**Folding survey drone: product brief**

**Who it is for**
- Survey and inspection crews of one or two people, who drive to a site, map it and move on.
- They need long flights with a good camera, from an aircraft that one person can pack.

**The product**
- A battery-powered multirotor drone that folds for transport and carries exchangeable camera payloads.

**Targets**
- Flight: 65 minutes of cruise on one charge, without payload.
- Payload: 2 kg.
- Lift in hand for gusts: full thrust at least 1.6 times the loaded weight.
- Mass ready to fly, without payload: 7 kg at most.
- Folded, with propellers on and payload off: within 1,150 x 400 x 250 mm.
- Free height under the payload mount, standing on level ground: 200 mm.
- Weather: IP54.
- Folding, battery change and payload change: by hand, without tools.
- Navigation: centimetre satellite positioning, and warning of obstacles ahead.

**What it must fit**
- Our camera gimbals hang from a T-shaped shoe, 40 mm wide and 3.8 mm thick. It has a locking notch in one edge, and its neck passes a 32 mm opening.
- The gimbals plug into a 14-contact blind-mate connector behind the shoe.

**Volume and cost**
- 200 aircraft a year.
- A premium product. Flight time and field repair matter more than the last saving, but the price has to stand beside other professional drones.

**How we make things**
- We are a small machine shop with its own assembly bench.
- We can't make or cut carbon laminate; anything in it is bought ready to fit.
- At this volume an injection mould pays only for a shape that repeats several times on each aircraft.

---

**What the brief asks of the airframe**

I budget 5.2 kg empty, of which the battery is 2.6 kg. I size the rotors for 6 kg, because metal plates and rails can overrun that budget. With 2 kg of payload the weight is 8 x 9.81 = 78 N. The load cases are hover at 78 N, full throttle, a 3 g landing (78 N on each of three legs), and rain.

**1. Three large rotors**

Four rotors in an X need no yaw mechanism, and at equal weight hover on √(3/4) = 0.87 of the power. But the fourth arm adds about 0.4 kg, which cuts the gain to about 5%, and all four arms must fold. I take three rotors: two on folding front arms, one on a fixed tail boom.

- The propellers are 558 mm across. The pack holds 22.2 V x 30 Ah = 666 Wh, and cruise draws an estimated 570 W, so 65 minutes uses 618 Wh. With 457 mm propellers the power rises to about 570 x 558/457 = 696 W, and the pack is empty after 57 minutes.
- In the loaded hover each rotor gives 26 N at 3,300 rpm and needs 0.75 N m. The 6007 motor is rated at 0.85 N m, with 1.38 at peak. Three peaks of 48 N make 144 N, or 1.8 times the loaded weight.
- The rotors' centre and the payload mount's both lie at x = -8, so a payload that hangs centred under its shoe hardly shifts the balance.

**2. Yaw by leaning the tail rotor**

Three rotors leave one reaction torque unbalanced. A coaxial pair at the tail would balance it, but costs a motor and puts one propeller in the other's wash. I tilt the tail motor by 35 degrees each way. Holding 0.75 N m takes 26 N x 0.493 m x sin 3.4°; the cradle is drawn leaning 1.5 degrees, and the flight controller adds the rest.

- The tilt axis crosses the motor's axis, so thrust puts no torque on the servo. The gyroscopic load remains: about 0.0012 kg m² at 346 rad/s, pitched at 2 rad/s, gives 0.8 N m. The servo gives 1.05 N m steadily and 3.2 stalled, through a 1:1 link.
- Two sealed 6 x 13 x 5 bearings carry the cradle, in posts milled in one piece with the keel.

**3. Arms that fold back and lock by themselves**

Fixed arms would leave the drone about 820 mm wide across its motors, even with the propellers turned lengthwise, against 400. Each arm turns 112 degrees on an 8 mm steel stud held in both chassis plates.

- At 48 N the hinge sees 48 x 0.318 = 15.3 N m. Its bushes stand 13.4 mm apart, so each takes 1,140 N over 8 x 4.5 mm: 32 MPa, of 140 allowed.
- A sprung 8 mm pin enters the root 47 mm from the hinge. A 30 degree ramp presses it down as the arm opens. The stop lies 1 degree past the lock, so the pin always meets its eye.
- The tubes are bought carbon, 20 x 20 x 1.5, cut and drilled. I estimate airframe modes near 43 and 67 Hz, still to be measured, either side of the loaded hover at 55 Hz. Where the tube governs, aluminium at 0.7 of the stiffness brings 67 down to about 56.

**4. Legs that fold under the tubes**

With the legs down, the folded drone would stand 407 mm high, against 250. Each leg swings 62 degrees outward and up. A brace on each side, held past centre by a spring, locks it down; a red knob breaks the brace. The shin bears on a rubber buffer, which gives the sole about 6.5 mm of travel.

**5. A shallow chassis closed by its own skin**

Two 1.2 mm plates of 7075 stand 20 mm apart, the height of the tubes. Printed nylon bands, bonded to the lower plate, close the sides; the two side bands are also bonded round their posts and carry shear. A 5 mm frame under the belly takes the payload out to blocks that tie both plates. A strip of the bare plate would be (5/1.2)³ = 72 times softer.

The payload shoe slides into a milled slot, where a latch drops a 4 mm pin into its notch. The 14-contact connector stands behind it.

**6. A canopy in two halves**

The tail of the canopy overhangs its foot by 38 mm, so one piece wouldn't lift off a forming mould. I form left and right halves in 1.2 mm ABS and bond them over strips behind the seam. Foam seals the deck and the hatch. Two 3 mm drains have hoods 0.8 mm above them, which stop a 1 mm wire.

**7. Power, leads and sensors**

- Three motors at 38 A draw 114 A. The battery plug is rated at 110 A, with 180 at peak. Pulling it cuts everything.
- Each 50 A speed controller lies on a thermal pad on the lower plate, which cools it.
- Phase leads run inside the tubes; the front ones pass behind the hinge studs. The tail's loom is potted where it leaves the boom. Motor and servo unplug behind that seal.
- The radar looks through the plastic nose. The satellite receiver sits high at the rear. The compass is in the nose, about 270 mm from the battery's leads.

**Making**

- *Plates, cheeks, rails, braces, hub plates:* laser-cut 7075, with fitted holes reamed in a jig.
- *Roots, mounts, keel, cradle, hubs, thighs, receiver:* milled aluminium; where there are cross holes, they are made in jigs.
- *Pins, spring posts, sleeves, knobs:* turned. Pivot rings are turned from acetal.
- *Bands, hatch, rim, fairing, lenses, battery tray, feet:* nylon powder printing, which allows wells, hoods and ribs without tooling.
- *Blades:* moulded in PA6-GF30. Six on each aircraft make 1,200 a year: 800 anticlockwise, which pay for a mould, and 400 clockwise, whose mould must be costed. They are paired by weight.
- *Seals and pads:* cut from sheet.
- *Bought:* tubes, motors, servo, bearings, bushes, battery, connectors, screws, and the electronics apart from our own power board and lamp boards.

**Assembly**

1. Bond roots and motor mounts into the tubes; fit legs, front motors and lamps.
2. Build the tail: draw in the loom, pour its seal, press the tilt pins into the bare cradle, then fit bearings, motor, servo and fairing.
3. Bond the payload frame under the lower plate; add posts, hinge studs, locks, payload mount, power board and controllers.
4. Bond the bands, slide in the tail, lay in the arms and connect the leads.
5. Close with the upper plate; fit avionics, battery tray, battery and canopy.
6. Plug in the battery and test without propellers. Unplug it, close the hatch and fit the propellers last.

For service, the canopy comes off with five screws from below and the satellite receiver's lead unplugged, and once the battery tray is off, the power board lifts out through the deck's largest window.

**Check against the brief**

| Target | Verdict |
|---|---|
| 65 min cruise | To be tested; 618 of 666 Wh by calculation, which leaves only 7% in hand; if take-off and a landing reserve need more, the battery must grow |
| 2 kg payload | To be tested; hover takes 0.75 of the motors' rated 0.85 N m, and the mount needs a load test |
| Thrust 1.6 times weight | 1.8 by calculation; to be tested |
| 7 kg empty | 5.2 kg estimated, 6 allowed for; to be weighed |
| Folded 1,150 x 400 x 250 | Met: about 1,015 x 315 x 207, propellers lengthwise |
| 200 mm free height | Met: 232 under the mount, 227 under the connector bracket, 220 there with buffers pressed |
| IP54 | To be tested; the motors are open and rely on varnished windings |
| No tools | Met: lock knobs, brace knobs, thumb screws, straps, latch |
| Shoe and connector | Slot met: 40.4 x 4 for 40 x 3.8, mouth 32. The places of the notch and the 14 contacts aren't in the brief; latch and bracket must be checked against a gimbal's drawing |
| Positioning, obstacle warning | Fitted; accuracy to be tested |
| 200 a year, premium price | Suits these processes; not costed |
| Field repair | Not shown: blades unscrew from above, but an arm comes out only with canopy, battery tray and upper plate off; that job must be tried in the field |

**Weak spots, and what must change**

- Losing one rotor loses the aircraft. The flight manual must forbid flying over people, and keep bystanders at least as far off to the side as the drone flies high. Whether the buyer can work within that is still to be asked.
- The legs want a gentle landing: stopping from 0.5 m/s in 6.5 mm means about 2 g on average, and from 1 m/s nearly 8 g. The flight controller must be set to touch down at 0.3 m/s at most, with the rotors still carrying the weight: on a buffer whose force rises evenly over its whole travel, for which the rubber has yet to be chosen, that peaks at 0.3²/0.0065 = 14 m/s², or 1.4 of the 3 g. The legs' strength at 3 g has to be worked out; then a drop test must show how much more they stand, for gusts.
- Folded arms rest on a stop without a latch; the transport case must hold them, and isn't in the model yet.
- The tilt link has two clearances of up to 0.05 mm on a 16 mm lever, so up to 0.4 degrees of play. If the yaw control hunts in flight tests, the sleeves need a closer fit.
- Going to full throttle, at 75 Hz, crosses the upper airframe mode briefly. Without payload the rotors hover at 44 to 48 Hz, close to the lower one, so the airframe misses the distance it needs there. That mode must be measured first. Then I have to work out which stiffness or mass brings it well below 44 Hz, without drawing the upper one down toward 55 Hz; strength and control have to be checked again.

I hold back release until the airframe has its lower mode out of the way; the model that follows doesn't have that change.

design.py (build123d, millimetres) builds the pieces and their assembly, and ends with product, the parts list, where each made piece names the folder of its shop programs. Part 1 of 4:

FILE: design.py
"""Folding survey tricopter with a tilting tail rotor. The origin lies on the floor under the payload mount, +x points to the tail."""

import functools
import math
from contextlib import contextmanager

from build123d import *


# Layout
TUBE, TUBE_WALL, TUBE_CORNER = 20, 1.5, 2  # stock carbon tube; its wall keeps the arms' bending a fifth above the rotors' hover speed
TUBE_Z = 271  # axis of the arms and the boom
PLUG, PLUG_LONG, PLUG_WINDOW = 16.7, 44, (11, 33, 12.5)  # bonded plug in each tube end; its window: from, to, wide
PLUG_CORNER, CUTTER_OFF = 0.7, 0.5  # a chamfer on its long edges clears the tube's round corners; the cutter's tip runs so far beside it
ARM_BORE, BOOM_BORE = 8.5, 10  # through the plugs, for the leads
ARM_LINER, BOOM_LINER = (8, 8.4, 59), (9.5, 9.9, 55)  # bore, outside, long: they keep the leads off the metal
PLUG_SCREW_Z = 5  # cross screws above and below the tube's axis
HINGE_X, HINGE_Y = -115, 92  # arm hinges
SWEEP, ARM_FOLD = 26, 112
ARM_LONG, ARM_TUBE_FROM = 318, 39  # from the hinge to the rotor, and to the tube
BOOM_FROM, BOOM_TO, TAIL_X = 160, 426, 485
HIP_ALONG, HIP_DROP = 3, 22  # leg pivot, from the tube's inner end and below its axis
TILT_Z, TILT, TRIM = 296, 35, -1.5  # the tail rotor leans by its trim
AZIMUTH = {"left": -72, "right": -26, "tail": -47}
TURNS = {"left": -1, "right": 1, "tail": 1}  # 1 is anticlockwise, seen from above
M25, M3, M4 = 2.9, 3.4, 4.5  # clearance holes

# Chassis
PLATE_T = 1.2
FLOOR, ROOF = TUBE_Z - TUBE / 2, TUBE_Z + TUBE / 2  # the room between the plates
BELLY, DECK = FLOOR - PLATE_T, ROOF + PLATE_T
BAND_LOW, BAND_WALL, BAND_EDGE, BAND_GAP = 255, 1.5, 0.6, 0.3
BAND_SEAM, BAND_CORNER = (0.8, 0.5), (10, 6)  # the groove above its tucked-in edge: high, deep; its rear lower corner is cut off: long, high
BAND_RETURN, ROOT_SEAL = 145, (9, 1.5, 1)  # from here each side band lies along the boom's root; the foam between them: long, thick, and as it is squeezed
BAY_DRAIN, DRAIN_HOOD = (30, 56, 3), (9, 0.8)  # x, y, across; its hood on the band: across, and the gap under it, which stops a 1 mm wire
BAND_LEDGE = (5, 1.1)  # bonded on the lower plate, it seals the belly: how far in, thick
DECK_SEAL = (4, 1.5, 1)  # under the canopy's rim, across the seam of band and upper plate: wide, thick, and as it is squeezed
WAIST_FROM, WAIST_TO = -75, 86
POST_D = 6
NOSE_POSTS = [(-178, 52), (-125, 21)]  # one of each pair of standoffs
RADAR_POSTS, TRAY_POSTS = [(-213, 27)], [(-68, 55), (78, 55)]
PAYLOAD_BEAMS = (-22, 10)  # across the belly; the rear one also takes two of the power board's screws
WAIST_POSTS, WAIST_BLOCK = [(x, 55) for x in PAYLOAD_BEAMS], (7, 2)  # a block at the beams' ends ties the plates against shear: its bosses, its web
TAIL_POSTS = [(111, 37)]  # they take the boom's shear into the side bands
LUG_POSTS = [(-40, 55), (52, 55)]  # the canopy's screws run through these
NOSE_LUG, NOSE_LUG_H = (-234, 0), 11
BAY = [(-186, 84), (-168, 44, 8), (-136, 27, 8), (-102, 27, 8), (-76, 53, 4), (-76, 66), (-84, 78), (-84, 140), (-186, 140)]  # where an arm's root swings
BAY_HOLE = (-93, 36)
BOOM_ROOT_FROM, BOOM_ROOT_TO, BOOM_ROOT_W = 127, 156.5, 27
BOOM_ROOT_SCREWS, BOOM_DOWELS, DOWEL = [(132, 9.5), (148, 9.5)], [(140, 9.5)], (3, 22)
# Windows of the upper plate: x, y, long, wide. The power board lifts out through the largest, and the main socket passes the last
DECK_WINDOWS = [(-206, 0, 30, 18), (-162, 0, 46, 42), (-72, 0, 44, 76), (19, 0, 118, 94), (96, 23, 17, 31)]
EDGE_TRIM = (1, 2)  # rubber channel round the last window, where the battery's leads pass: wall, reach over the plate

# Arm hinge and lock
ROOT_W, ROOT_H, ROOT_BOSS, ROOT_SLOT, ROOT_SLOT_TO, COLLAR = TUBE, 17.9, 11, 9, 24, 6
BUSH, HINGE_PIN, HINGE_SPIGOT = (10, 4.5, 15, 1), 8, 6  # the bush: seat, its length, flange and its thickness
BUSH_CHAMFER = 1  # at each seat's mouth, it clears the bend of a wrapped bush's flange (ISO 3547)
LOCK_REACH, LOCK_EYE, LOCK_PIN, LOCK_STROKE = 47, 7, 8, 5
LOCK_HOLE, LOCK_TIP, LOCK_RAMP = 8.1, 1, (6.6, 30)  # the eye, the pin's lead-in, and the ramp that presses the pin down as the arm opens: long, angle
LOCK_LOW, LOCK_FLOOR, LOCK_BARREL, LOCK_FLANGE, LOCK_SCREWS = 243, 2, 12, (24, 4), 9
LOCK_SPRING, LOCK_STEM = 21, 5
OPEN_STOP, FOLDED_STOP, OVERTRAVEL = 30, 17, 1  # along the root's tail and along the root; the arm can swing so many degrees past its lock, so the pin always finds its eye
LOCK_KNOB = (20, 14.5, 23, 4.5)  # across, high, rim, floor

# Canopy: level, nose, half width at the nose, cheek x and y, shoulder x and y, half widths at the waist and the tail, tail
CANOPY = [
    (DECK, -250, 24, -200, 60, -112, 117, 64, 20, 161),
    (307, -247, 24, -198, 62, -112, 119, 68, 20, 162),
    (325, -241, 23, -194, 59, -114, 110, 65, 20, 165),
    (339, -233, 22, -189, 56, -116, 102, 62, 20, 172),
    (351, -222, 21, -182, 52, -118, 94, 60, 20, 185),
    (365, -202, 20, -168, 49, -120, 82, 58, 20, 198),
    (380, -176, 19, -150, 44, -120, 67, 54, 19, 199),
    (390, -153, 17, -133, 37, -111, 56, 49, 17, 190),
    (398, -131, 15, -116, 30, -98, 47, 42, 15, 158),
    (404, -112, 13, -101, 24, -88, 38, 34, 13, 129),
]
CANOPY_CORNERS = (16, 70, 16, 9, 12, 12)
CANOPY_WALL, SEAM = 1.2, 0.5  # the seam takes up the trimming of the halves; it is filled with glue and sanded before painting
BACKING = (16, 1)  # the strip that both halves lap behind the seam: wide, thick
SILL, HATCH_GAP = 380, 0.5
HATCH_ENDS = [(-147, 400), (-134, SILL), (124, SILL), (139, 410)]  # front and rear edge, seen from the side
# Hatch: level, nose, half width at the nose, shoulder x and y, half widths at the waist and the tail, tail
HATCH = [(SILL, -160, 22, -118, 62, 55, 42, 140), (393, -146, 18, -110, 54, 49, 36, 140), (402, -114, 16, -92, 42, 41, 27, 137), (407, -98, 12, -82, 30, 29, 19, 116)]
HATCH_TOP = [(-114, 402.5), (116, 404.5)]  # it rises toward the tail
HATCH_PAD, HATCH_BEAD = (-20, 110, 38, 406.8), (2, 0.8)  # the raised panel on it: from, to, wide, top; the bead round its edge: wide, proud
SHELF_Z, SHELF_NOTCH = 360, 189
RIM, RIM_T, RIM_RIB = (-151, 143), 1.2, 5  # the gutter under the hatch
MOUTH = [(-118.5, 47, 4), (88, 47, 6), (117, 35, 4), (117, -35, 4), (88, -47, 6), (-118.5, -47, 4)]  # the battery passes here
GASKET = (3, 3, 2)  # wide, thick, and as the hatch squeezes it
HATCH_SCREWS = [(-128, 393), (126, 399.5)]  # x and the seat of each thumb screw, outside the gasket
THUMB_SCREW, HATCH_SEAT, HATCH_POST, CLIP = (14, 3.5, 14), 3.5, 10, (3.2, 7, 0.6)  # head across and high, length; its clip: bore, outside, thick
THUMB_NECK = 9  # it slides in the clip, so the screw rises 5.9, and its 5 of thread leave the insert while the hatch lies still
BOND, LUG = 0.1, (16, 14)
SEAT_T = 1.5

# Leg, seen from the side, from the hip: outward and up
KNEE, MID, ANKLE = (16, -55), (60, -144), (95, -238)
BRACE_TOP, BRACE_KNEE, BRACE_FOOT = (58, 16.5), (33, -17), (17, -41)
SPRING_TOP, SPRING_ALONG, STOP_ALONG = (52, 26), 26.5, 11
GUIDE_TOP, GUIDE_PAD, PUSHER = (10, 5), (6, -17), (15.5, -29)
THIGH_WINDOW = [(11.5, -10.5, 4), (3, -15.5, 3.2)]
CHEEK_SCREWS = (2, 34)
LEG_FOLD, KNEE_GIVE = 62, 5
CHEEK_T, RAIL_T, LINK_T, GUIDE_T = 3, 2.5, 2.5, 2.5
THIGH_W, RAIL_GAP, RAIL_W, LINK_W = 15.6, 16, 9.5, 10
THIGH_FORK = (10, 9)  # its outer side is a fork: from, wide
LINK_AT, PLAY = 14, 0.2  # inner face of the lower links; end play of the pivots
BRACE_AT = LINK_AT + LINK_T + PLAY
BRACE_PLAY = 0.5  # end play of the brace's shaft, which spans the tube and two cheeks of stock sheet
PIVOT, SPIGOT, PIVOT_FLATS, RING_D, STUD = 6, 5, 4.6, 8.5, 4
RUN, PRESS = 0.05, 0.03  # clearance and interference on a pin
THREAD_LONG, WAVE = 9, 0.5  # of the tapped ends of pins; fitted height of a wave or disc spring
SPRING_AT, SPRING_D, SPRING_GROOVE, POST_HEAD = 25, 5.5, 3, 6
BUFFER_AT, BUFFER_R, BUFFER_W, BUFFER_SQUEEZE = (10, -29), 6, 10, 0.4
SOLE, FOOT_SHANK = (77, 103), 12
FOOT_SCOOP, FOOT_RECESS, FOOT_HOLE = (12, 3), 0.8, 5  # between the heel's two ribs: wide, the sole under it; in each side; in the top

# Motor, 6007 size, and propeller
MOTOR_D, MOTOR_H, MOTOR_BASE = 65, 34, 5
MOTOR_SCREWS, PROP_SCREWS, MOTOR_STUB = 32, 12, 4  # pitch circles and the shaft's end
MOTOR_LEADS = 18  # radius at which the leads leave the base
BLADE_HINGE, BLADE_ROOT_R, BLADE_ROOT_T, BLADE_BOLT, SHIM = 22, 9, 4.5, 5, 0.5
HUB_W, HUB_NECK, HUB_SEAT, HUB_GAP, HUB_BOSS, HUB_CORNER, HUB_PLATE_T, HUB_PLATE_EDGE = 22, 3.5, 9.5, 6, 24, 2, 4, 2
BOLT_PILOT, HUB_POCKET = 2, (7.3, 6, 14, 11)  # a bolt's shoulder stands so deep in the hub; pockets in its boss: at, long, wide, deep
# Blade: distance from its hinge, leading edge y and z, trailing edge y and z, crown, thickness at the edges
BLADE = [
    (12, -9, 0, 9, 0, 0.05, 4.4),
    (26, -14, 1.5, 22, -6, 1.4, 2.2),
    (46, -17, 3, 41, -12, 2, 1),
    (70, -17, 3, 41, -13, 2, 0.9),
    (105, -15, 3, 34, -10, 1.8, 0.9),
    (150, -13, 3, 26, -6, 1.5, 0.9),
    (200, -12, 2, 19, -4, 1.1, 0.9),
    (243, -9, 1.5, 15, -2, 0.8, 0.9),
]
WINGLET = [(249, -5, 1, 16, -3, 0.7, 1.2), (253, 0, -2, 17, -6, 0.4, 1.8), (257, 7, -8, 18, -11, 0.2, 2.2)]

# Front motor mount and lamps, from the motor's axis and the tube's
MOUNT_R, MOUNT_TAPER, MOUNT_SEAT, MOUNT_TUBE, MOUNT_SCREWS = 23, 28, 4, 41, 80
MOUNT_SWEEP = (14, -39)  # where the underside leaves the flat, and where it meets the tube's
LEAD_SLOT, CIRCLIP = (-37, -12, 9.5), 10  # from, to, wide; the hole under a motor's shaft
LENS_H, LENS_WALL, LENS_TAIL = 11, 1.5, 21
DRAIN = 2
LAMP, LAMP_SCREWS, BOARD_T = (16, 36), 27, 1.6

# Tail
FRONT_POST, REAR_POST, POST_T, POST_R = 430, 533, 6, 8.5
BEARING, BEARING_SEAT = (6, 13, 5, 15, 1.1), 12.99  # F686: bore, outside, width, flange and its thickness; M7
CRADLE_FROM, CRADLE_TO, CRADLE_DROP, CRADLE_T, CRADLE_W = -45, 40, 10, 5, 31
LUG_W, LUG_UP, FRONT_LUG_T, REAR_LUG_T, PIN_SEAT, LEVER = 16, 7, 6, 5, 7, 16
SERVO_AT = (508, -10.1, 257)  # middle of the output, at the underside of the ears
SERVO_CASE, SERVO_EARS, SERVO_HOLES = (40.4, 20, 26.7, 10), (54.5, 2.5), (49.5, 10)
KEEL_W, KEEL_LOW, KEEL_STRIP, KEEL_DIP, TRAY_T = 16, 246.7, (267.5, 273.5), 258, 4
SERVO_TRAY_SCREWS, TRAY_TAIL_SCREWS = [(457, 0), (465, 0)], [(REAR_POST + POST_T / 2, 4.5)]  # the tray is screwed to the keel before and behind the servo
KEEL_RELIEF = (9, 1)  # in each side of the keel, for the motor's screws and their driver: long, deep
LEAD_HOLE, LEAD_BUSH = 11, (8, 14, 1)  # in the cradle; bore, flange and its thickness of the rubber bush there, which the motor's plugs pass in turn
PHASES = {"red": (1.35, -0.78), "yellow": (-1.35, -0.78), "black": (0, 1.55)}  # places of a motor's leads in their bundle: left, up
MOTOR_SOCKETS, SOCKET_LONG, SOCKET_SPREAD = (473, 24.7, 247.3), 12, 2.1  # the middle of the tail motor's three sockets, at their mouths; they stand so much wider than the bundle
SERVO_SOCKET, SERVO_PLUG = (467, -26.5, 266), (7, 14, 11, 4.6)  # its mouth; across, length of socket and plug, the spigot
HOLDER_FROM, HOLDER_TO, HOLDER_ARMS, HOLDER_WALL = 454, 466, 5, 1.5  # the holder of these sockets, on the keel
LAMP_EYE, LAMP_CLIP = (14, 253), (10.5, 257)  # y and z where the lamps' lead passes the holder and the rear post, on the side away from the link
TAIL_LAMP_Z, TAIL_LAMP_OFF = 270, 5
BOOM_SCREWS_X, FAIRING_BOOM_SCREW, FAIRING_KEEL_SCREW = 418, 393, (516, 274.5)
# Fairing: x, levels of the bottom, two creases and the top, half widths of the bottom, side and top
FAIRING_NOSE = [(386, 259, 261, 281, 283.5, 12, 13.5, 12), (397, 253, 256, 287, 292.5, 13, 17, 12), (412, 247.5, 252, 284, 301.5, 15, 21, 12),
                (426, 243.5, 249.5, 280, 306.5, 18, 25, 13), (441, 240.5, 248, 276, 307.5, 21, 29, 15), (465, 238, 248, 269, 307.5, 27, 35, 20)]
FAIRING_TAIL = [(530, 237.5, 248, 272, 307.5, 27, 35, 19), (540, 237.5, 247, 288, 307, 22, 28, 17), (546, 238, 246, 295, 304, 18, 23, 15), (549, 240, 246, 297, 301, 16, 20, 14)]
FAIRING_WALL = 1.2
SADDLE = [(439, 320), (439, 290, 4), (444, 285, 6), (467, 278, 6), (501, 278, 6), (512, 283, 6), (524, 284, 1), (525, 275.5, 1), (531, 275.5, 1), (531, 320)]
FAIRING_SCREWS = [(397, 287.5, 16), (423, 301.5, 16), (442, 244.5, 25), (543, 242.5, 16), (545.5, 300, 16)]  # x, z, length
TAIL_LENS = (32, 53, 5.5, 270.5)  # wide, high, proud, middle
BELLY_LENS = (42, 24, 233.5, 511)  # long, wide, underside, middle

# Payload mount
FRAME_T, FRAME_BEAM, FRAME_TIE, RECEIVER_OFF = 5, (10, 7), 6, 10  # the frame under the lower plate; a beam's width in the middle and at its ends; the spacers below it
FRAME_LOW = BELLY - FRAME_T
RECEIVER, RECEIVER_LIP = (-30, 14, 56, 232, FRAME_LOW - RECEIVER_OFF), (1.5, 2)  # from, to, wide, bottom, top; the lip over its mouth: proud, high
SHOE = (40.4, 32, 235, 239)  # T slot for a payload shoe of 40 x 3.8 with a ramp at its nose and a notch in its edge: wide, mouth, bottom, top
FLARE = (19, 5.5, 60)  # lead-in round the slot's mouth: half its length, deep, included angle
PLUNGERS, PLUNGER = (-22, 6), (4, 9, 2.5, 0.8)  # they press the shoe against the latch's side: where; thread, long, ball, its stroke
RECEIVER_POSTS, RECEIVER_WINDOW = [(x, 10) for x in PAYLOAD_BEAMS], (20, 26)
LATCH_PIVOT, LATCH_TOOTH, LATCH_TIP, LATCH_TOP = (-9, 237.5), (9, 238), (30, 252), 245
LATCH_T, LATCH_HUMP, TOOTH_LONG, NOTCH = 5.8, (-7.5, 248), 18, 5.4
BRACKET = [(14.5, 227), (41, 230, 2), (47, 240, 4), (47, 245), (60, 246, 4), (60, BELLY), (22, BELLY), (22, 250), (14.5, 244)]
BRACKET_W, BRACKET_SCREWS = 30, [(28, 0), (55.5, 0)]
PAYLOAD_PLUG, PAYLOAD_RISE = (12, 26, 6, 236), 44.5  # long, wide, high, middle; where its leads rise
PAYLOAD_LEADS, PAYLOAD_WELL = {"power": -11.5, "control": -5, "video": 5}, (43.5, -3, 14, 22)  # y of each; their way through the belly: x, y, long, wide

# Electrics
BATTERY, BATTERY_X, TRAY_WALL, TRAY_H = (200, 90, 64), -16, 1.4, 14
BATTERY_PLAY, HANDLE = 3, (12, 72, 24, 3)  # packs vary by 2; the handle: wide, its opening long and high, thick
BATTERY_Z = DECK + 3
STRAP, STRAPS_X, STRAP_GUIDE = (20, 1), (BATTERY_X - 32, BATTERY_X + 32), 338
MAIN_PLUG, QS8, QS8_Z, QS8_PITCH, QS8_GRIP = (93.5, 23), (13, 27, 20), 352, 14, 12
QS8_RECESS = (16, 5, 0.6)  # for the fingers, in each broad face of the socket
HOLDER_W, HOLDER_H, CLAMP_T, CLAMP_GAP, CLAMP_SCREWS = 41, 10, 3, 0.3, 34
MAIN_LEAD, LEAD_CLAMP, LEAD_CLAMP_Z, LEAD_SQUEEZE = 5, (26, 8, 4), 298, 0.4  # the clamp on the socket's leads: wide, high, thick
BOARD, BOARD_X, BOARD_OFF, BOARD_SCREWS = (56, 92), 27, 5, (34, 82)
BOARD_TOP = FLOOR + BOARD_OFF + BOARD_T
BATTERY_PADS = [(20, 19), (20, 33)]  # plus and minus, from the board's middle
SERVO_PEG = 4.7  # of the servo's Micro-Fit socket, from the board's edge
XT60, XT60_OUT, XT60_PITCH, XT60_PINS, XT60_CUPS = (26, 15.6, 8.2), 9, 7.2, 15, 5  # its pins stand so far from the edge
ESC, ESC_PAD, ESC_PITCH = (36, 25, 11), 0.5, 19
FRONT_ESC, TAIL_ESC = (-52, 27), (106, 0)  # each stands 24 from its plug, which comes out in 8
BULLET, BULLETS = (3.5, 6, 5, 8), [(2.6, 3.3), (-2.6, 3.3), (0, 7.8)]  # a motor's plugs: pin and sleeve, across and long; their sockets: left, up
CONTROLLER, CONTROLLER_X, DAMPER_T = (44, 84, 13), -160, 3
RADIO, RADIO_X, RADAR, RADAR_X, RADAR_Z = (20, 56, 14), -196, (10, 44, 30), -218, 311
GNSS, GNSS_X, SIGNAL_HOLE = (46, 16), 160, (-128, 0)
COMPASS, COMPASS_X, COMPASS_Z = (20, 20, 8), -212, 329  # in the nose, far from the battery's leads and the motors
GROMMET = (12, 8, 1.5, 15)  # hole, bore, panel, flange
# Sockets at the edges of the distribution board, from its middle: -1 front or 1 rear edge, y
SOCKETS = {"left power": (-1, -FRONT_ESC[1]), "right power": (-1, FRONT_ESC[1]), "tail power": (1, 0),
           "left signal": (-1, -14), "right signal": (-1, 14), "tail signal": (1, -13.5), "controller": (-1, 0),
           "left lamp": (-1, -41), "right lamp": (-1, 41), "tail lamp": (1, -34.5), "servo": (1, -24)}


def both(points):
    """Each point and its twin on the other side."""
    return [(x, s * y) for x, y in points for s in (-1, 1)]


def turned_about(point, centre, angle):
    return tuple(Vector(*centre) + (Vector(*point) - Vector(*centre)).rotate(Axis.Z, angle))[:2]


def toward(a, b, along, aside=0):
    """The point so far from a toward b, and so far to the left."""
    way = (Vector(*b) - Vector(*a)).normalized()
    return tuple(Vector(*a) + way * along + way.rotate(Axis.Z, 90) * aside)[:2]


def outline(corners, plane=Plane.XY):
    """A sketch through corners (x, y), or (x, y, radius) where they are rounded."""
    points, ends = [Vector(*c[:2]) for c in corners], []
    for k, corner in enumerate(corners):
        at, radius = points[k], corner[2] if len(corner) > 2 else 0
        back, on = (points[k - 1] - at).normalized(), (points[(k + 1) % len(points)] - at).normalized()
        half = math.radians(back.get_angle(on)) / 2
        ends.append((at + back * radius / math.tan(half), at + (back + on).normalized() * radius * (1 / math.sin(half) - 1), at + on * radius / math.tan(half)) if radius else (at,))
    with BuildSketch(plane) as sketch:
        with BuildLine():
            for before, corner in zip(ends[-1:] + ends, ends):
                if (corner[0] - before[-1]).length > 1e-6:
                    Line(before[-1], corner[0])
                if len(corner) > 1:
                    ThreePointArc(*corner)
        make_face()
    return sketch.sketch


def belt(wheels, plane=Plane.XY):
    """A sketch like a belt laid anticlockwise round circles (x, y, radius); a negative radius lies outside."""
    runs = []
    for (x0, y0, r0), (x1, y1, r1) in zip(wheels, wheels[1:] + wheels[:1]):
        way = math.atan2(y1 - y0, x1 - x0) - math.asin((r1 - r0) / math.hypot(x1 - x0, y1 - y0))
        right = Vector(math.sin(way), -math.cos(way))
        runs.append((Vector(x0, y0) + right * r0, Vector(x1, y1) + right * r1))
    with BuildSketch(plane) as sketch:
        with BuildLine():
            for (a, b), (c, _) in zip(runs, runs[1:] + runs[:1]):
                Line(a, b)
                TangentArc(b, c, tangent=b - a)
        make_face()
    return sketch.sketch


def rounded_box(w, h, r, plane=Plane.XY):
    return outline([(-w / 2, -h / 2, r), (w / 2, -h / 2, r), (w / 2, h / 2, r), (-w / 2, h / 2, r)], plane)


def half_section(corners):
    """A sketch of corners (radius, z), to revolve about z."""
    return outline(corners, Plane.XZ)


def side(y):
    """The plane at this y whose sketch reads (x, z); its normal points to -y."""
    return Plane.XZ.offset(-y)


def rods(d, points, low, high, plane=Plane.XY, mode=Mode.SUBTRACT):
    """Holes, or bosses, at these points of a plane, between two levels."""
    with Locations(*[plane.location * Pos(*p, (low + high) / 2) for p in points]):
        Cylinder(d / 2, abs(high - low), mode=mode)


def block(x, y, z, mode=Mode.ADD):
    """A box between two values on each axis."""
    with Locations((sum(x) / 2, sum(y) / 2, sum(z) / 2)):
        Box(abs(x[1] - x[0]), abs(y[1] - y[0]), abs(z[1] - z[0]), mode=mode)


def bevel(plane, start, end, wide, angle=90):
    """The cut of a pointed cutter that runs between two points, so wide in this plane."""
    with BuildSketch(plane) as top:
        SlotCenterPoint((Vector(*start) + Vector(*end)) / 2, end, wide)
    extrude(top.sketch, (wide / 2 - 0.2) / math.tan(math.radians(angle / 2)), dir=-plane.z_dir, taper=angle / 2, mode=Mode.SUBTRACT)


def inset(corners, by):
    """The corners of a clockwise outline whose sides are moved in, each by its own amount."""
    points, moved = [Vector(*c[:2]) for c in corners], []
    by = by if isinstance(by, list) else [by] * len(corners)
    inward = [(b - a).normalized().rotate(Axis.Z, -90) for a, b in zip(points, points[1:] + points[:1])]
    for k, corner in enumerate(corners):
        p, q, a, b = inward[k - 1], inward[k], by[k - 1], by[k]
        mean, spread = (p + q) / 2, (q - p) / 2
        at = points[k] + mean * ((a + b) / 2 / mean.length**2) + spread * ((b - a) / 2 / (spread.length**2 + 0.05))
        moved.append((at.X, at.Y, *[max(r + math.copysign((a + b) / 2, p.cross(q).Z), 0.5) for r in corner[2:]]))
    return moved


def even(rows, count):
    """Rows at even steps, on curves that pass through the given ones and never overshoot them."""
    steps = [math.hypot(b[0] - a[0], max(abs(v - u) for u, v in zip(a[1:], b[1:]))) for a, b in zip(rows, rows[1:])]
    rates = [[(v - u) / h for u, v in zip(a, b)] for a, b, h in zip(rows, rows[1:], steps)]
    slopes = [rates[0], *([2 * p * q / (p + q) if p * q > 0 else 0 for p, q in zip(a, b)] for a, b in zip(rates, rates[1:])), rates[-1]]
    out = []
    for i in range(count):
        s, k = i * sum(steps) / (count - 1), 0
        while k < len(steps) - 1 and s > steps[k]:
            s, k = s - steps[k], k + 1
        t, h = s / steps[k], steps[k]
        out.append([(1 + 2 * t) * (1 - t) ** 2 * a + t * (1 - t) ** 2 * h * p + t * t * (3 - 2 * t) * b + t * t * (t - 1) * h * q for a, b, p, q in zip(rows[k], rows[k + 1], slopes[k], slopes[k + 1])])
    return out


def skin(levels, wall=0.0, plane=Plane.XY, ruled=False):
    """A loft through (level, clockwise corners); with a wall, the room inside it."""
    sections = []
    for k, (level, corners) in enumerate(levels):
        (low, under), (high, over) = levels[max(k - 1, 0)], levels[min(k + 1, len(levels) - 1)]
        middle = lambda c, i: (Vector(*c[i][:2]) + Vector(*c[(i + 1) % len(c)][:2])) / 2
        along = [(Vector(*b[:2]) - Vector(*a[:2])).normalized() for a, b in zip(corners, corners[1:] + corners[:1])]
        leans = [(middle(over, i) - middle(under, i)).cross(way).length / (high - low) for i, way in enumerate(along)]
        sections.append(outline(inset(corners, [wall * math.hypot(1, lean) for lean in leans]) if wall else corners, plane.offset(level)))
    with BuildPart() as body:
        loft(sections, ruled=ruled)
    return body.part


# ---------------------------------------------------------------- canopy and hatch


def plan(row):
    """One level of the canopy, clockwise from the nose. Nose and tail come to a slight ridge, the draft of the halves."""
    _, nose, nose_y, cheek_x, cheek_y, shoulder_x, shoulder_y, waist, tail_y, tail = row
    half = [(nose + 3, nose_y), (cheek_x, cheek_y), (shoulder_x, shoulder_y), (WAIST_FROM, waist), (WAIST_TO, waist), (tail - 2, tail_y)]
    half = [(x, y, min(r, nose_y * r / 22)) for (x, y), r in zip(half, CANOPY_CORNERS)]
    return [(nose, 0), *half, (tail, 0), *[(x, -y, r) for x, y, r in half[::-1]]]


@functools.cache
def canopy_body(wall=0.0):
    """The canopy as a solid: a skirt up to the crease and the hood above it. With a wall, the room inside."""
    hood = [(row[0], plan(row)) for row in even(CANOPY[1:], 26)]
    with BuildPart() as body:
        add(skin(hood, wall))
        crease = body.faces().sort_by(Axis.Z)[0]
        loft([outline(inset(plan(CANOPY[0]), wall), Plane.XY.offset(DECK)), crease], ruled=True)
    return body.part


def hatch_opening(gap=0.0):
    """What the hatch takes out of the canopy, seen from the side."""
    front, front_sill, rear_sill, rear = HATCH_ENDS
    return outline(inset([(*front_sill, 8.5), front, (front[0], 430), (rear[0], 430), rear, (*rear_sill, 8.5)], gap), side(0))


def canopy_half(s):
    with BuildPart() as half:
        add(canopy_body())
        add(canopy_body(CANOPY_WALL), mode=Mode.SUBTRACT)
        block((-300, 300), (s * SEAM / 2, -s * 200), (200, 450), Mode.SUBTRACT)
        block((-300, 300), (-200, 200), (200, DECK + DECK_SEAL[2]), Mode.SUBTRACT)  # its lugs set how far the rim presses into the seal
        extrude(hatch_opening(), 200, both=True, mode=Mode.SUBTRACT)
    return half.part


@functools.cache
def make_canopy_right():
    return canopy_half(1)


def make_canopy_left():
    with BuildPart() as half:
        mirror(make_canopy_right(), Plane.XZ)
    return half.part


def hatch_body(wall=0.0):
    levels = []
    for z, nose, nose_y, shoulder_x, shoulder_y, waist, tail_y, tail in HATCH:
        half = [(nose, nose_y, 8), (shoulder_x, shoulder_y, 20), (WAIST_FROM + 12, waist), (WAIST_TO, waist, 30), (tail, tail_y, 5)]
        levels.append((z, [*half, *[(x, -y, *r) for x, y, *r in half[::-1]]]))
    return skin(levels, wall, ruled=True)


def round_mouth(wide, z=0):
    """A strip round the battery's way in, along the middle of the gasket."""
    middle = 0.5 + GASKET[0] / 2
    with BuildSketch(Plane.XY.offset(z)) as strip:
        add(outline(inset(MOUTH, -middle - wide / 2)))
        add(outline(inset(MOUTH, -middle + wide / 2)), mode=Mode.SUBTRACT)
    return strip.sketch


def over_hatch(wall=0.0):
    """All that lies above the hatch's top and its raised panel; with a wall, above their inner face."""
    (start, end, wide, top), front, rear = HATCH_PAD, toward(*HATCH_TOP, -100), toward(*HATCH_TOP, 300)
    with BuildPart() as over:
        extrude(outline([(x, z - wall) for x, z in (front, rear, (rear[0], 430), (front[0], 430))], side(0)), 80, both=True)
        loft([rounded_box(end - start + 2 * (down - wall), wide + 2 * (down - wall), 6 + down, Plane(((start + end) / 2, 0, top - wall - down))) for down in (5, 0)], mode=Mode.SUBTRACT)
    return over.part


def make_hatch():
    with BuildPart() as room:
        add(hatch_body(CANOPY_WALL + 0.3))
        add(over_hatch(CANOPY_WALL), mode=Mode.SUBTRACT)
    with BuildPart() as bead:
        add(hatch_body(-HATCH_BEAD[1]))
        add(hatch_body(CANOPY_WALL), mode=Mode.SUBTRACT)
        extrude(hatch_opening(HATCH_GAP + HATCH_BEAD[0]), 200, both=True, mode=Mode.SUBTRACT)
    with BuildPart() as hatch:
        add(hatch_body())
        add(room.part, mode=Mode.SUBTRACT)
        extrude(round_mouth(RIM_T, SILL + GASKET[2]), 30, dir=(0, 0, 1))  # the lip and its foot, which presses on the gasket
        extrude(round_mouth(GASKET[0], SILL + GASKET[2]), RIM_T, dir=(0, 0, 1))
        for x, z in HATCH_SCREWS:  # a well for each thumb screw, with room for its clip underneath
            rods(THUMB_SCREW[0] + 1 + 2 * RIM_T, [(x, 0)], z - HATCH_SEAT, HATCH[-1][0], mode=Mode.ADD)
        add(hatch_body(), mode=Mode.INTERSECT)
        add(bead.part)
        for x, z in HATCH_SCREWS:
            rods(THUMB_SCREW[0] + 1, [(x, 0)], z, HATCH[-1][0])
            rods(M4, [(x, 0)], z - HATCH_SEAT, z)
            rods(CLIP[1] + 0.6, [(x, 0)], z - HATCH_SEAT, z - HATCH_SEAT + 1)
        extrude(hatch_opening(HATCH_GAP), 200, both=True, mode=Mode.INTERSECT)
        add(over_hatch(), mode=Mode.SUBTRACT)
    return hatch.part


# ---------------------------------------------------------------- tail fairing


def fairing_levels(rows):
    levels = []
    for x, bottom, low, high, top, bottom_y, side_y, top_y in rows:
        half = [(top_y, top, 2), (side_y, high, 2), (side_y, low, 2), (bottom_y, bottom, 2)]
        levels.append((x, [*half, *[(-y, z, r) for y, z, r in half[::-1]]]))
    return levels


@functools.cache
def fairing_body(wall=0.0):
    with BuildPart() as body:
        add(skin(fairing_levels(FAIRING_NOSE), wall, Plane.YZ))
        front = body.faces().sort_by(Axis.X)[-1]
        tail = skin(fairing_levels(FAIRING_TAIL), wall, Plane.YZ)
        loft([front, tail.faces().sort_by(Axis.X)[0]], ruled=True)
        add(tail)
    return body.part


def fairing_half(s):
    """The left half (s = -1) takes the screws' heads, the right half their inserts."""
    nose, end, (lens_w, lens_h, _, lens_z) = FAIRING_NOSE[0][0], FAIRING_TAIL[-1][0], TAIL_LENS
    front, rear, across = SADDLE[0][0], SADDLE[-1][0], Plane.XZ.offset(0)
    with BuildPart() as room:
        add(fairing_body(FAIRING_WALL))
        for x in (nose, end - FAIRING_WALL):
            block((x, x + FAIRING_WALL), (-40, 40), (230, 320), Mode.SUBTRACT)
        for x in (front - FAIRING_WALL, rear):  # the horns are closed toward the saddle
            block((x, x + FAIRING_WALL), (-40, 40), (286, 320), Mode.SUBTRACT)
        rods(6.5, [(x, z) for x, z, _ in FAIRING_SCREWS], -40, 40, across)
        rods(8, [(FAIRING_BOOM_SCREW, TUBE_Z - PLUG_SCREW_Z)], -s * TUBE / 2, -s * 40, across)
        rods(6, [FAIRING_KEEL_SCREW], -s * KEEL_W / 2, -s * 40, across)
        rods(9, [FAIRING_KEEL_SCREW], -s * 29, -s * 40, across)
        for x, z, long in FAIRING_SCREWS:
            rods(8, [(x, z)], -s * (long - 6), -s * 40, across)
    with BuildPart() as half:
        add(fairing_body())
        add(room.part, mode=Mode.SUBTRACT)
        block((380, 560), (0, -s * 40), (230, 320), Mode.SUBTRACT)
        extrude(outline(SADDLE, side(0)), 40, both=True, mode=Mode.SUBTRACT)
        block((nose - 1, nose + 12), (-TUBE / 2, TUBE / 2), (FLOOR - 0.2, ROOF + 0.2), Mode.SUBTRACT)
        rods(10, [(0, TILT_Z)], front - 2, rear + 2, Plane.YZ)
        extrude(rounded_box(BELLY_LENS[0] + 0.4, BELLY_LENS[1] + 0.4, 5.2, Plane((BELLY_LENS[3], 0, 230))), 10, mode=Mode.SUBTRACT)
        rods(3, [(rear + 4, 0)], 230, FAIRING_TAIL[0][1] + 3)  # rain that enters by the saddle drains here
        extrude(rounded_box(lens_w - 5, lens_h - 5, 5, Plane.YZ.offset(end).shift_origin((end, 0, lens_z))), 3, both=True, mode=Mode.SUBTRACT)
        for point, seat in (((FAIRING_BOOM_SCREW, TUBE_Z - PLUG_SCREW_Z), 13), (FAIRING_KEEL_SCREW, 31)):
            rods(M3, [point], 0, -s * 40, across)
            rods(6.2, [point], -s * seat, -s * 40, across)
        for x, z, long in FAIRING_SCREWS:
            if s < 0:
                rods(M25, [(x, z)], 0, 40, across)
                rods(5.2, [(x, z)], long - 4, 40, across)
            else:
                rods(3.5, [(x, z)], 0, -5.5, across)
    return half.part


def make_fairing_left():
    return fairing_half(-1)


def make_fairing_right():
    return fairing_half(1)


# ---------------------------------------------------------------- propeller


def blade_section(s, lead_y, lead_z, trail_y, trail_z, crown, edge):
    """An airfoil with a flat underside and blunt edges, across the blade."""
    lead, trail, up = Vector(lead_y, lead_z), Vector(trail_y, trail_z), Vector(0, edge / 2)
    with BuildSketch(Plane.YZ.offset(s)) as section:
        with BuildLine():
            Polyline(lead + up, lead - up, trail - up, trail + up)
            Bezier(trail + up, lead + (trail - lead) * 0.5 + up + Vector(0, crown), lead + (trail - lead) * 0.12 + up + Vector(0, 1.6 * crown), lead + up)
        make_face()
    return section.sketch


BLADE_ROWS = even(BLADE, 18), even(BLADE[-1:] + WINGLET, 6)


def make_clockwise_blade():
    """Blades are weighed and paired to 0.02 g, and each propeller is balanced."""
    with BuildPart() as blade:
        with BuildSketch():
            Circle(BLADE_ROOT_R)
            Rectangle(BLADE[0][0], 2 * BLADE_ROOT_R, align=(Align.MIN, Align.CENTER))
            Circle(BLADE_BOLT / 2 + 0.1, mode=Mode.SUBTRACT)
        extrude(amount=BLADE_ROOT_T / 2, both=True)
        for rows in BLADE_ROWS:
            loft([blade_section(*row) for row in rows])
    return blade.part


def make_anticlockwise_blade():
    with BuildPart() as blade:
        mirror(make_clockwise_blade(), Plane.XZ)
    return blade.part


BLADE_HINGES, PROP_HOLES = [(-BLADE_HINGE, 0), (BLADE_HINGE, 0)], both([(0, PROP_SCREWS / 2)])


def make_hub():
    with BuildPart() as hub:
        with BuildSketch():
            Circle(HUB_W / 2 - 1)
        extrude(amount=HUB_NECK)
        with BuildSketch(Plane.XY.offset(HUB_NECK)):  # a rib takes the whole thread of the blades' bolts
            add(belt([(-BLADE_HINGE, 0, 4.5), (0, 0, HUB_W / 2 - 1), (BLADE_HINGE, 0, 4.5), (0, 0, HUB_W / 2 - 1)]))
        extrude(amount=-2, dir=(0, 0, 1))
        with BuildSketch(Plane.XY.offset(HUB_NECK)):
            SlotCenterToCenter(2 * BLADE_HINGE, HUB_W)
        extrude(amount=HUB_SEAT - HUB_NECK)
        extrude(rounded_box(HUB_BOSS, HUB_W, HUB_CORNER, Plane.XY.offset(HUB_SEAT)), HUB_GAP)  # its corners stop the folded blades
        rods(MOTOR_STUB, [(0, 0)], 0, 20)
        rods(M3, PROP_HOLES, 0, 20)
        rods(4, BLADE_HINGES, 0, 20)
        rods(BLADE_BOLT + RUN, BLADE_HINGES, HUB_SEAT - BOLT_PILOT, HUB_SEAT)  # hub and plate both bear on a bolt's shoulder
        at, long, wide, deep = HUB_POCKET
        for s in (-1, 1):
            extrude(rounded_box(long, wide, 2.8, Plane((s * at, 0, HUB_SEAT + HUB_GAP))), -deep, mode=Mode.SUBTRACT)
    return hub.part


def make_hub_plate():
    with BuildPart() as plate:
        with BuildSketch():
            SlotCenterToCenter(2 * BLADE_HINGE, HUB_W)
        extrude(amount=HUB_PLATE_T)
        chamfer(plate.edges().group_by(Axis.Z)[-1], HUB_PLATE_EDGE)
        rods(M3, PROP_HOLES, 0, HUB_PLATE_T)
        rods(BLADE_BOLT + RUN, BLADE_HINGES, 0, HUB_PLATE_T)
    return plate.part


# ---------------------------------------------------------------- chassis

HINGES, LOCKS = both([(HINGE_X, HINGE_Y)]), both([(HINGE_X, HINGE_Y - LOCK_REACH)])
STOP_POSTS = [turned_about((HINGE_X + LOCK_EYE + POST_D / 2, HINGE_Y - OPEN_STOP), (HINGE_X, HINGE_Y), OVERTRAVEL),
              turned_about((HINGE_X + FOLDED_STOP, HINGE_Y - (ROOT_W + POST_D) / 2), (HINGE_X, HINGE_Y), 90 + SWEEP - ARM_FOLD)]
STANDOFFS = both(NOSE_POSTS + STOP_POSTS + RADAR_POSTS + TRAY_POSTS + TAIL_POSTS)
BAND_POSTS = LUG_POSTS + TRAY_POSTS + TAIL_POSTS
LUG_SCREWS = both(LUG_POSTS) + [NOSE_LUG]
BOARD_HOLES = [(x * BOARD_SCREWS[0] / 2, y * BOARD_SCREWS[1] / 2) for x in (-1, 1) for y in (-1, 1)]
BOARD_POSTS = [(BOARD_X + x, y) for x, y in BOARD_HOLES]
BOARD_ON_FRAME, BOARD_ON_PLATE = BOARD_POSTS[:2], BOARD_POSTS[2:]
LATCH_Y = -(RECEIVER[2] + LATCH_T) / 2 - 0.1
LATCH_SPRING = (PAYLOAD_BEAMS[1], LATCH_Y)
FOOTPRINT = plan(CANOPY[0])


def rim_strip(outer, inner, z=0):
    """A strip round the chassis, between two distances from its outline."""
    with BuildSketch(Plane.XY.offset(z)) as strip:
        add(outline(inset(FOOTPRINT, outer)))
        add(outline(inset(FOOTPRINT, inner)), mode=Mode.SUBTRACT)
    return strip.sketch


def chassis_holes():
    rods(M3, STANDOFFS + LUG_SCREWS + both(WAIST_POSTS + BOOM_ROOT_SCREWS), 0, PLATE_T)
    rods(HINGE_SPIGOT, HINGES, 0, PLATE_T)
    rods(DOWEL[0], both(BOOM_DOWELS), 0, PLATE_T)


def make_lower_plate():
    with BuildPart() as plate:
        extrude(outline(inset(FOOTPRINT, BAND_WALL + BAND_GAP)), PLATE_T, dir=(0, 0, 1))
        chassis_holes()
        rods(LOCK_BARREL, LOCKS, 0, PLATE_T)
        rods(M3, [(x + s * LOCK_SCREWS, y) for x, y in LOCKS for s in (-1, 1)], 0, PLATE_T)
        rods(M3, both(RECEIVER_POSTS) + BRACKET_SCREWS + BOARD_POSTS + [LATCH_SPRING], 0, PLATE_T)
        rods(BAY_DRAIN[2], both([BAY_DRAIN[:2]]), 0, PLATE_T)
        x, y, long, wide = PAYLOAD_WELL
        extrude(rounded_box(long + 2, wide + 2, 3, Plane((x, y, 0))), PLATE_T, mode=Mode.SUBTRACT)
    return plate.part


def deck_window(window, more=0.0, z=0):
    x, y, long, wide = window
    return rounded_box(long + 2 * more, wide + 2 * more, min(8, long / 4) + more, Plane((x, y, z)))


def make_upper_plate():
    """It lies inside the bands, and reaches the outline only over the arms and the boom."""
    roof = inset(BAY[::-1], BAND_GAP)
    with BuildPart() as plate:
        with BuildSketch():
            for corners in (roof, [(x, -y, *r) for x, y, *r in roof[::-1]]):
                add(outline(corners))
            with Locations((BOOM_FROM, 0)):
                Rectangle(TUBE, BOOM_ROOT_W + 2 * (ROOT_SEAL[2] - BAND_GAP))
            add(outline(FOOTPRINT), mode=Mode.INTERSECT)
            add(outline(inset(FOOTPRINT, BAND_WALL + BAND_GAP)))
        extrude(amount=PLATE_T, dir=(0, 0, 1))
        chassis_holes()
        for window in DECK_WINDOWS:
            extrude(deck_window(window), PLATE_T, mode=Mode.SUBTRACT)
        rods(GROMMET[0], [SIGNAL_HOLE], 0, PLATE_T)
    return plate.part


def make_waist_block():
    """From its front screw."""
    (boss, web), long = WAIST_BLOCK, PAYLOAD_BEAMS[1] - PAYLOAD_BEAMS[0]
    ends = [(0, 0), (long, 0)]
    with BuildPart() as piece:
        with BuildSketch() as shape:
            Rectangle(long, web, align=(Align.MIN, Align.CENTER))
            with Locations(*ends):
                Circle(boss / 2)
            fillet([v for v in shape.vertices() if abs(abs(v.Y) - web / 2) < 0.01], 3.5)
        extrude(amount=TUBE)
        rods(3, ends, 0, TUBE)
    return piece.part


def make_deck_seal():
    with BuildPart() as seal:
        extrude(rim_strip(0, DECK_SEAL[0]), DECK_SEAL[1], dir=(0, 0, 1))
    return seal.part


@functools.cache
def band_ring():
    """The black band round the plates, with its lower edge tucked in."""
    with BuildPart() as ring:
        loft([outline(inset(FOOTPRINT, edge), Plane.XY.offset(z)) for z, edge in ((BAND_LOW, BAND_EDGE), (BELLY, 0), (DECK, 0))], ruled=True)
        extrude(outline(inset(FOOTPRINT, BAND_WALL), Plane.XY.offset(BAND_LOW)), 30, dir=(0, 0, 1), mode=Mode.SUBTRACT)
        extrude(rim_strip(1, BAND_LEDGE[0], FLOOR + BOND), BAND_LEDGE[1], dir=(0, 0, 1))
        extrude(rim_strip(-1, BAND_SEAM[1], BELLY), BAND_SEAM[0], dir=(0, 0, -1), mode=Mode.SUBTRACT)
    return ring.part


def make_nose_band():
    """It runs under the arm hinges as a skirt, and behind them as a wall that shuts the electronics in."""
    bays = [BAY, [(x, -y, *r) for x, y, *r in BAY]]
    wall = [(x, y, *r) for x, y, *r in inset(BAY[::-1], -BAND_WALL)]
    with BuildPart() as walls:
        for corners in (wall, [(x, -y, *r) for x, y, *r in wall]):
            extrude(outline(corners, Plane.XY.offset(FLOOR)), TUBE, dir=(0, 0, 1))
        extrude(outline(inset(FOOTPRINT, 1), Plane.XY.offset(FLOOR)), TUBE, dir=(0, 0, 1), mode=Mode.INTERSECT)
    with BuildPart() as band:
        add(band_ring())
        add(walls.part)
        block((WAIST_FROM + 2, 200), (-130, 130), (250, 290), Mode.SUBTRACT)
        rods(POST_D + 3.4, both(NOSE_POSTS), FLOOR, ROOF, mode=Mode.ADD)
        for x, y in NOSE_POSTS:  # ribs tie its two sides together
            block((x - BAND_WALL / 2, x + BAND_WALL / 2), (-y, y), (FLOOR + BOND, FLOOR + 5))
        for corners in bays:
            extrude(outline(corners, Plane.XY.offset(FLOOR)), DECK - FLOOR, dir=(0, 0, 1), mode=Mode.SUBTRACT)
        rods(POST_D + 0.4, both(NOSE_POSTS), FLOOR, ROOF)
        for x, y in both([BAY_HOLE]):
            rods(GROMMET[0], [(0, 0)], -6, 6, Plane((x, y, TUBE_Z), z_dir=(-1, math.copysign(1, y), 0)))
    return band.part


def make_side_band_right():
    """Bonded to the lower plate and round its posts, it is the chassis' shear web. Its rear end turns in along the boom's root and shuts the bay."""
    root, end, (long, high), (hood, gap) = BOOM_ROOT_W / 2 + ROOT_SEAL[2], CANOPY[0][-1], BAND_CORNER, DRAIN_HOOD
    with BuildPart() as inside:
        rods(POST_D + 3, BAND_POSTS, FLOOR, ROOF, mode=Mode.ADD)
        for x, y in BAND_POSTS + WAIST_POSTS:
            block((x - 1, x + 1), (y, CANOPY[0][7]), (FLOOR, ROOF))
        block((BAND_RETURN, end), (root, root + BAND_WALL), (FLOOR + BOND, ROOF))
        rods(hood, [BAY_DRAIN[:2]], FLOOR + gap, FLOOR + gap + BAND_WALL, mode=Mode.ADD)
        extrude(outline(inset(FOOTPRINT, 1), Plane.XY.offset(FLOOR)), TUBE, dir=(0, 0, 1), mode=Mode.INTERSECT)
    with BuildPart() as band:
        add(band_ring())
        block((WAIST_FROM + 2 + BAND_GAP, 200), (root, 100), (250, 290), Mode.INTERSECT)
        add(inside.part)
        rods(POST_D + 0.4, BAND_POSTS, FLOOR, ROOF)
        rods(WAIST_BLOCK[0] + 2 * BOND, WAIST_POSTS, FLOOR, ROOF)
        extrude(outline([(end - long, BAND_LOW), (end, BAND_LOW), (end, BAND_LOW + high)], side(0)), 60, both=True, mode=Mode.SUBTRACT)
    return band.part


def make_root_seal():
    """It reaches from plate to plate."""
    with BuildPart() as seal:
        extrude(rounded_box(ROOT_SEAL[0], TUBE, 0.5), ROOT_SEAL[1])
    return seal.part


def make_side_band_left():
    with BuildPart() as band:
        mirror(make_side_band_right(), Plane.XZ)
    return band.part


def plug_holes(stations):
    """M3 across a plug that lies along x."""
    rods(3, [(x, s * PLUG_SCREW_Z) for x in stations for s in (-1, 1)], -TUBE, TUBE, side(0))


def plug_plan(at, way):
    """The plug's far end with its lead-in, seen from above, anticlockwise."""
    return [(at - way * 0.8, -way * PLUG / 2), (at, -way * (PLUG / 2 - 0.5)), (at, way * (PLUG / 2 - 0.5)), (at - way * 0.8, way * PLUG / 2)]

def plug_flats(start, end):
    for s in (-1, 1):
        block((start, end), (-TUBE, TUBE), (s * PLUG / 2, s * TUBE), Mode.SUBTRACT)


PLUG_EDGE, PLUG_BEVEL = PLUG / 2 + CUTTER_OFF, TUBE - PLUG + 2 * (PLUG_CORNER + CUTTER_OFF)


def plug_corners(start, end, plane=Plane.XY):
    """Chamfers the four long edges of a plug that lies along the plane's x."""
    for face in (plane.offset(TUBE / 2), Plane(plane.origin, plane.x_dir, -plane.z_dir).offset(TUBE / 2)):
        for s in (-1, 1):
            bevel(face, (start, s * PLUG_EDGE), (end, s * PLUG_EDGE), PLUG_BEVEL)


def plug_window(tube_end, way, start=PLUG_WINDOW[0]):
    """Lightens a plug between its screws."""
    _, end, wide = PLUG_WINDOW
    extrude(rounded_box(end - start, wide, 3.5, Plane((tube_end + way * (start + end) / 2, 0, 0))), TUBE, both=True, mode=Mode.SUBTRACT)


BOOM_FORK, DOWEL_SEAT = BOOM_ROOT_TO - 1.5, DOWEL[0] - 0.02


def make_boom_root():
    """Its front is a fork, which leaves room to plug the tail motor into its controller."""
    w, end = BOOM_ROOT_W / 2, BOOM_FROM + PLUG_LONG
    with BuildPart() as root:
        extrude(outline([(BOOM_ROOT_FROM, w, 2), (BOOM_ROOT_FROM, -w, 2), (BOOM_ROOT_TO, -w, 1), (BOOM_ROOT_TO, -PLUG / 2, 3.5), *plug_plan(end, 1), (BOOM_ROOT_TO, PLUG / 2, 3.5), (BOOM_ROOT_TO, w, 1)]), TUBE / 2, both=True)
        plug_flats(BOOM_FROM, end)
        plug_window(BOOM_FROM, 1)
        plug_corners(BOOM_FROM, end)
        extrude(rounded_box(2 * (BOOM_FORK - BOOM_ROOT_FROM), PLUG_WINDOW[2], 3.5, Plane((BOOM_ROOT_FROM, 0, 0))), TUBE, both=True, mode=Mode.SUBTRACT)
        rods(BOOM_BORE, [(0, 0)], BOOM_ROOT_FROM, end, Plane.YZ)
        rods(3, both(BOOM_ROOT_SCREWS), -TUBE, TUBE)
        rods(DOWEL_SEAT, both(BOOM_DOWELS), -TUBE, TUBE)
        plug_holes([BOOM_FROM + HIP_ALONG + x for x in CHEEK_SCREWS])
    return root.part


def tube(long, stations):
    """Along x from its inner end, with the holes for the leg's bracket and for the far plug. The tube's maker cuts and drills it; epoxy and the plugs' anodising keep carbon and aluminium apart."""
    with BuildPart() as piece:
        with BuildSketch(Plane.YZ):
            RectangleRounded(TUBE, TUBE, TUBE_CORNER)
            RectangleRounded(TUBE - 2 * TUBE_WALL, TUBE - 2 * TUBE_WALL, TUBE_CORNER - TUBE_WALL, mode=Mode.SUBTRACT)
        extrude(amount=long)
        rods(M3, [(HIP_ALONG + x, s * PLUG_SCREW_Z) for x in CHEEK_SCREWS for s in (-1, 1)] + stations, -TUBE, TUBE, side(0))
        rods(PIVOT + 0.4, [(HIP_ALONG + BRACE_TOP[0], BRACE_TOP[1] - HIP_DROP)], -TUBE, TUBE, side(0))
    return piece.part


ARM_TUBE_LONG, BOOM_LONG = ARM_LONG - MOUNT_TUBE - ARM_TUBE_FROM, BOOM_TO - BOOM_FROM
BOOM_PLUG_SCREWS = [(BOOM_SCREWS_X, PLUG_SCREW_Z), (BOOM_SCREWS_X, -PLUG_SCREW_Z), (FAIRING_BOOM_SCREW, -PLUG_SCREW_Z)]


def make_arm_tube():
    return tube(ARM_TUBE_LONG, both([(ARM_LONG - MOUNT_SCREWS - ARM_TUBE_FROM, PLUG_SCREW_Z)]))


def make_boom():
    return tube(BOOM_LONG, [(x - BOOM_FROM, z) for x, z in BOOM_PLUG_SCREWS])


# ---------------------------------------------------------------- arm hinge and lock


def arm_root(s):
    """A fork on a stud that spans both plates. The leads pass behind the stud in its slot, and the lock's pin enters the tail of its upper ear."""
    end, eye = ARM_TUBE_FROM + PLUG_LONG, turned_about((-LOCK_REACH, 0), (0, 0), -s * SWEEP)
    (ramp, slope), tip = LOCK_RAMP, LOCK_REACH + LOCK_EYE
    tail = [(0, -LOCK_EYE), (tip, -LOCK_EYE, LOCK_EYE), (tip, LOCK_EYE + ramp, 5), (LOCK_REACH - LOCK_EYE, LOCK_EYE + ramp, 2), (OPEN_STOP + POST_D, LOCK_EYE, 3.5), (0, LOCK_EYE)]
    shank = [(0, ROOT_W / 2), (ARM_TUBE_FROM - 4, ROOT_W / 2, 1), (ARM_TUBE_FROM - 1, PLUG / 2, 3.5)]
    across = Plane((*eye, ROOT_SLOT / 2), x_dir=toward((0, 0), eye, 0, s), z_dir=s * Vector(*eye))
    with BuildPart() as root:
        with BuildSketch() as shape:
            add(outline([*shank[::-1], *[(x, -y, *r) for x, y, *r in shank], *plug_plan(end, 1)]))
            Circle(ROOT_BOSS)
            add(outline([(*toward((0, 0), eye, along, s * aside), *r) for along, aside, *r in tail[::s]]))
            fillet([v for v in shape.vertices() if abs(math.hypot(v.X, v.Y) - ROOT_BOSS) < 0.01 and abs(v.Y) > 0.01], 5)
        extrude(amount=TUBE / 2, both=True)
        for up in (-1, 1):
            block((-60, ARM_TUBE_FROM - COLLAR), (-40, 40), (up * ROOT_H / 2, up * TUBE), Mode.SUBTRACT)
        plug_flats(ARM_TUBE_FROM, end)
        with BuildSketch(Plane.XY.offset(ROOT_SLOT / 2)):
            with Locations((-30, 0)):
                Rectangle(60, 80)
            Circle(ROOT_BOSS, mode=Mode.SUBTRACT)
        extrude(amount=-TUBE, mode=Mode.SUBTRACT)
        with BuildSketch(side(0)):
            SlotCenterPoint((0, 0), (ROOT_SLOT_TO - ROOT_SLOT / 2, 0), ROOT_SLOT)
        extrude(amount=TUBE, both=True, mode=Mode.SUBTRACT)
        extrude(outline([(LOCK_EYE, 0), (LOCK_EYE + 7, 0), (LOCK_EYE + 7, 7 * math.tan(math.radians(slope)))], across), 2 * LOCK_EYE, both=True, mode=Mode.SUBTRACT)
        plug_window(ARM_TUBE_FROM, 1)
        plug_corners(ARM_TUBE_FROM, end)
        rods(ARM_BORE, [(0, 0)], 0, end, Plane.YZ)
        rods(BUSH[0], [(0, 0)], -TUBE, TUBE)
        chamfer([edge for edge in root.edges(Select.LAST).filter_by(GeomType.CIRCLE) if abs(edge.arc_center.Z) > ROOT_SLOT / 2 + BUSH_CHAMFER], BUSH_CHAMFER)
        rods(LOCK_HOLE, [eye], -TUBE, TUBE)
        plug_holes([ARM_TUBE_FROM + HIP_ALONG + x for x in CHEEK_SCREWS])
    return root.part


def make_arm_root_left():
    return arm_root(-1)


def make_arm_root_right():
    return arm_root(1)


def shaft(steps, bore=0, edge=0.3, tip=None):
    """A turned piece along z: steps of (diameter, from, to), with its ends broken; the upper one by tip, if that differs."""
    corners = [(d / 2, z) for d, low, high in steps for z in (low, high)]
    (r0, z0), (r1, z1) = corners[0], corners[-1]
    with BuildPart() as piece:
        revolve(half_section([(bore / 2, z0), (r0 - edge, z0), (r0, z0 + edge), *corners[1:-1], (r1, z1 - (tip or edge)), (r1 - (tip or edge), z1), (bore / 2, z1)]), Axis.Z)
    return piece.part


def tapped_pin(steps, ends, edge=0.3, d=3):
    """Drilled through, and tapped from these ends: -1 the lower, 1 the upper."""
    with BuildPart() as pin:
        add(shaft(steps, {3: 2.5, 4: 3.3}[d], edge))
        for end in ends:
            face = steps[-1][2] if end > 0 else steps[0][1]
            rods(d, [(0, 0)], face, face - end * THREAD_LONG)
    return pin.part


def make_hinge_stud():
    """Its spigots stand in reamed holes, and a screw in each end draws that plate against its shoulder."""
    spigot, end = HINGE_SPIGOT - RUN / 2, TUBE / 2 + PLATE_T - 0.1
    return tapped_pin([(spigot, -end, -TUBE / 2), (HINGE_PIN - RUN, -TUBE / 2, TUBE / 2), (spigot, TUBE / 2, end)], (-1, 1), 0.2, 4)


LOCK_TOP, LOCK_COLLAR = TUBE_Z + ROOT_SLOT / 2 - 0.2, LOCK_LOW + LOCK_FLOOR + LOCK_SPRING


def make_lock_barrel():
    wide, thick = LOCK_FLANGE
    with BuildPart() as barrel:
        add(shaft([(LOCK_BARREL - RUN, LOCK_LOW, FLOOR), (wide, FLOOR, FLOOR + thick), (LOCK_BARREL, FLOOR + thick, LOCK_TOP)], LOCK_STEM + 0.1))
        rods(LOCK_PIN, [(0, 0)], LOCK_LOW + LOCK_FLOOR, LOCK_TOP)
        rods(3, [(-LOCK_SCREWS, 0), (LOCK_SCREWS, 0)], FLOOR, FLOOR + thick)
    return barrel.part


def make_lock_pin():
    """The step on its stem ends the stroke on the barrel's floor."""
    step = LOCK_LOW + LOCK_FLOOR + LOCK_STROKE
    with BuildPart() as pin:
        add(shaft([(LOCK_STEM, LOCK_LOW, step), (6, step, LOCK_COLLAR), (LOCK_PIN - RUN, LOCK_COLLAR, LOCK_TOP + LOCK_STROKE - 0.8)], edge=0.5, tip=LOCK_TIP))
        rods(3, [(0, 0)], LOCK_LOW, LOCK_LOW + THREAD_LONG)
        rods(2.5, [(0, 0)], LOCK_LOW, LOCK_LOW + THREAD_LONG + 2)
    return pin.part


def make_lock_knob():
    wide, high, rim, floor = LOCK_KNOB
    with BuildPart() as knob:
        add(shaft([(rim, 0, 1.5), (wide, 1.5, high)], M3, 0.4))
        rods(LOCK_BARREL + 0.5, [(0, 0)], floor, high)
        rods(6.5, [(0, 0)], 0, 2)
    return knob.part


# ---------------------------------------------------------------- front motor mount and lamps

MOTOR_HOLES = [turned_about((MOTOR_SCREWS / 2, 0), (0, 0), 45 + 90 * k) for k in range(4)]
LAMP_HOLES = both([(0, LAMP_SCREWS / 2)])


def teardrop(tail, less=0.0):
    """The motor mount seen from above, out to a round end about this place."""
    return belt([(0, 0, MOUNT_R - less), (-tail, 0, MOUNT_R - less - tail * math.sin(math.radians(MOUNT_TAPER)))])


def under_mount():
    """All that lies under the motor mount's skirt, seen from the side: the lens fills it."""
    near, far = MOUNT_SWEEP
    with BuildSketch(side(0)) as under:
        with BuildLine():
            Polyline((far, -TUBE / 2), (far, -20), (40, -20), (40, 0), (near, 0))
            TangentArc((near, 0), (far, -TUBE / 2), tangent=(-1, 0))
        make_face()
    return under.sketch
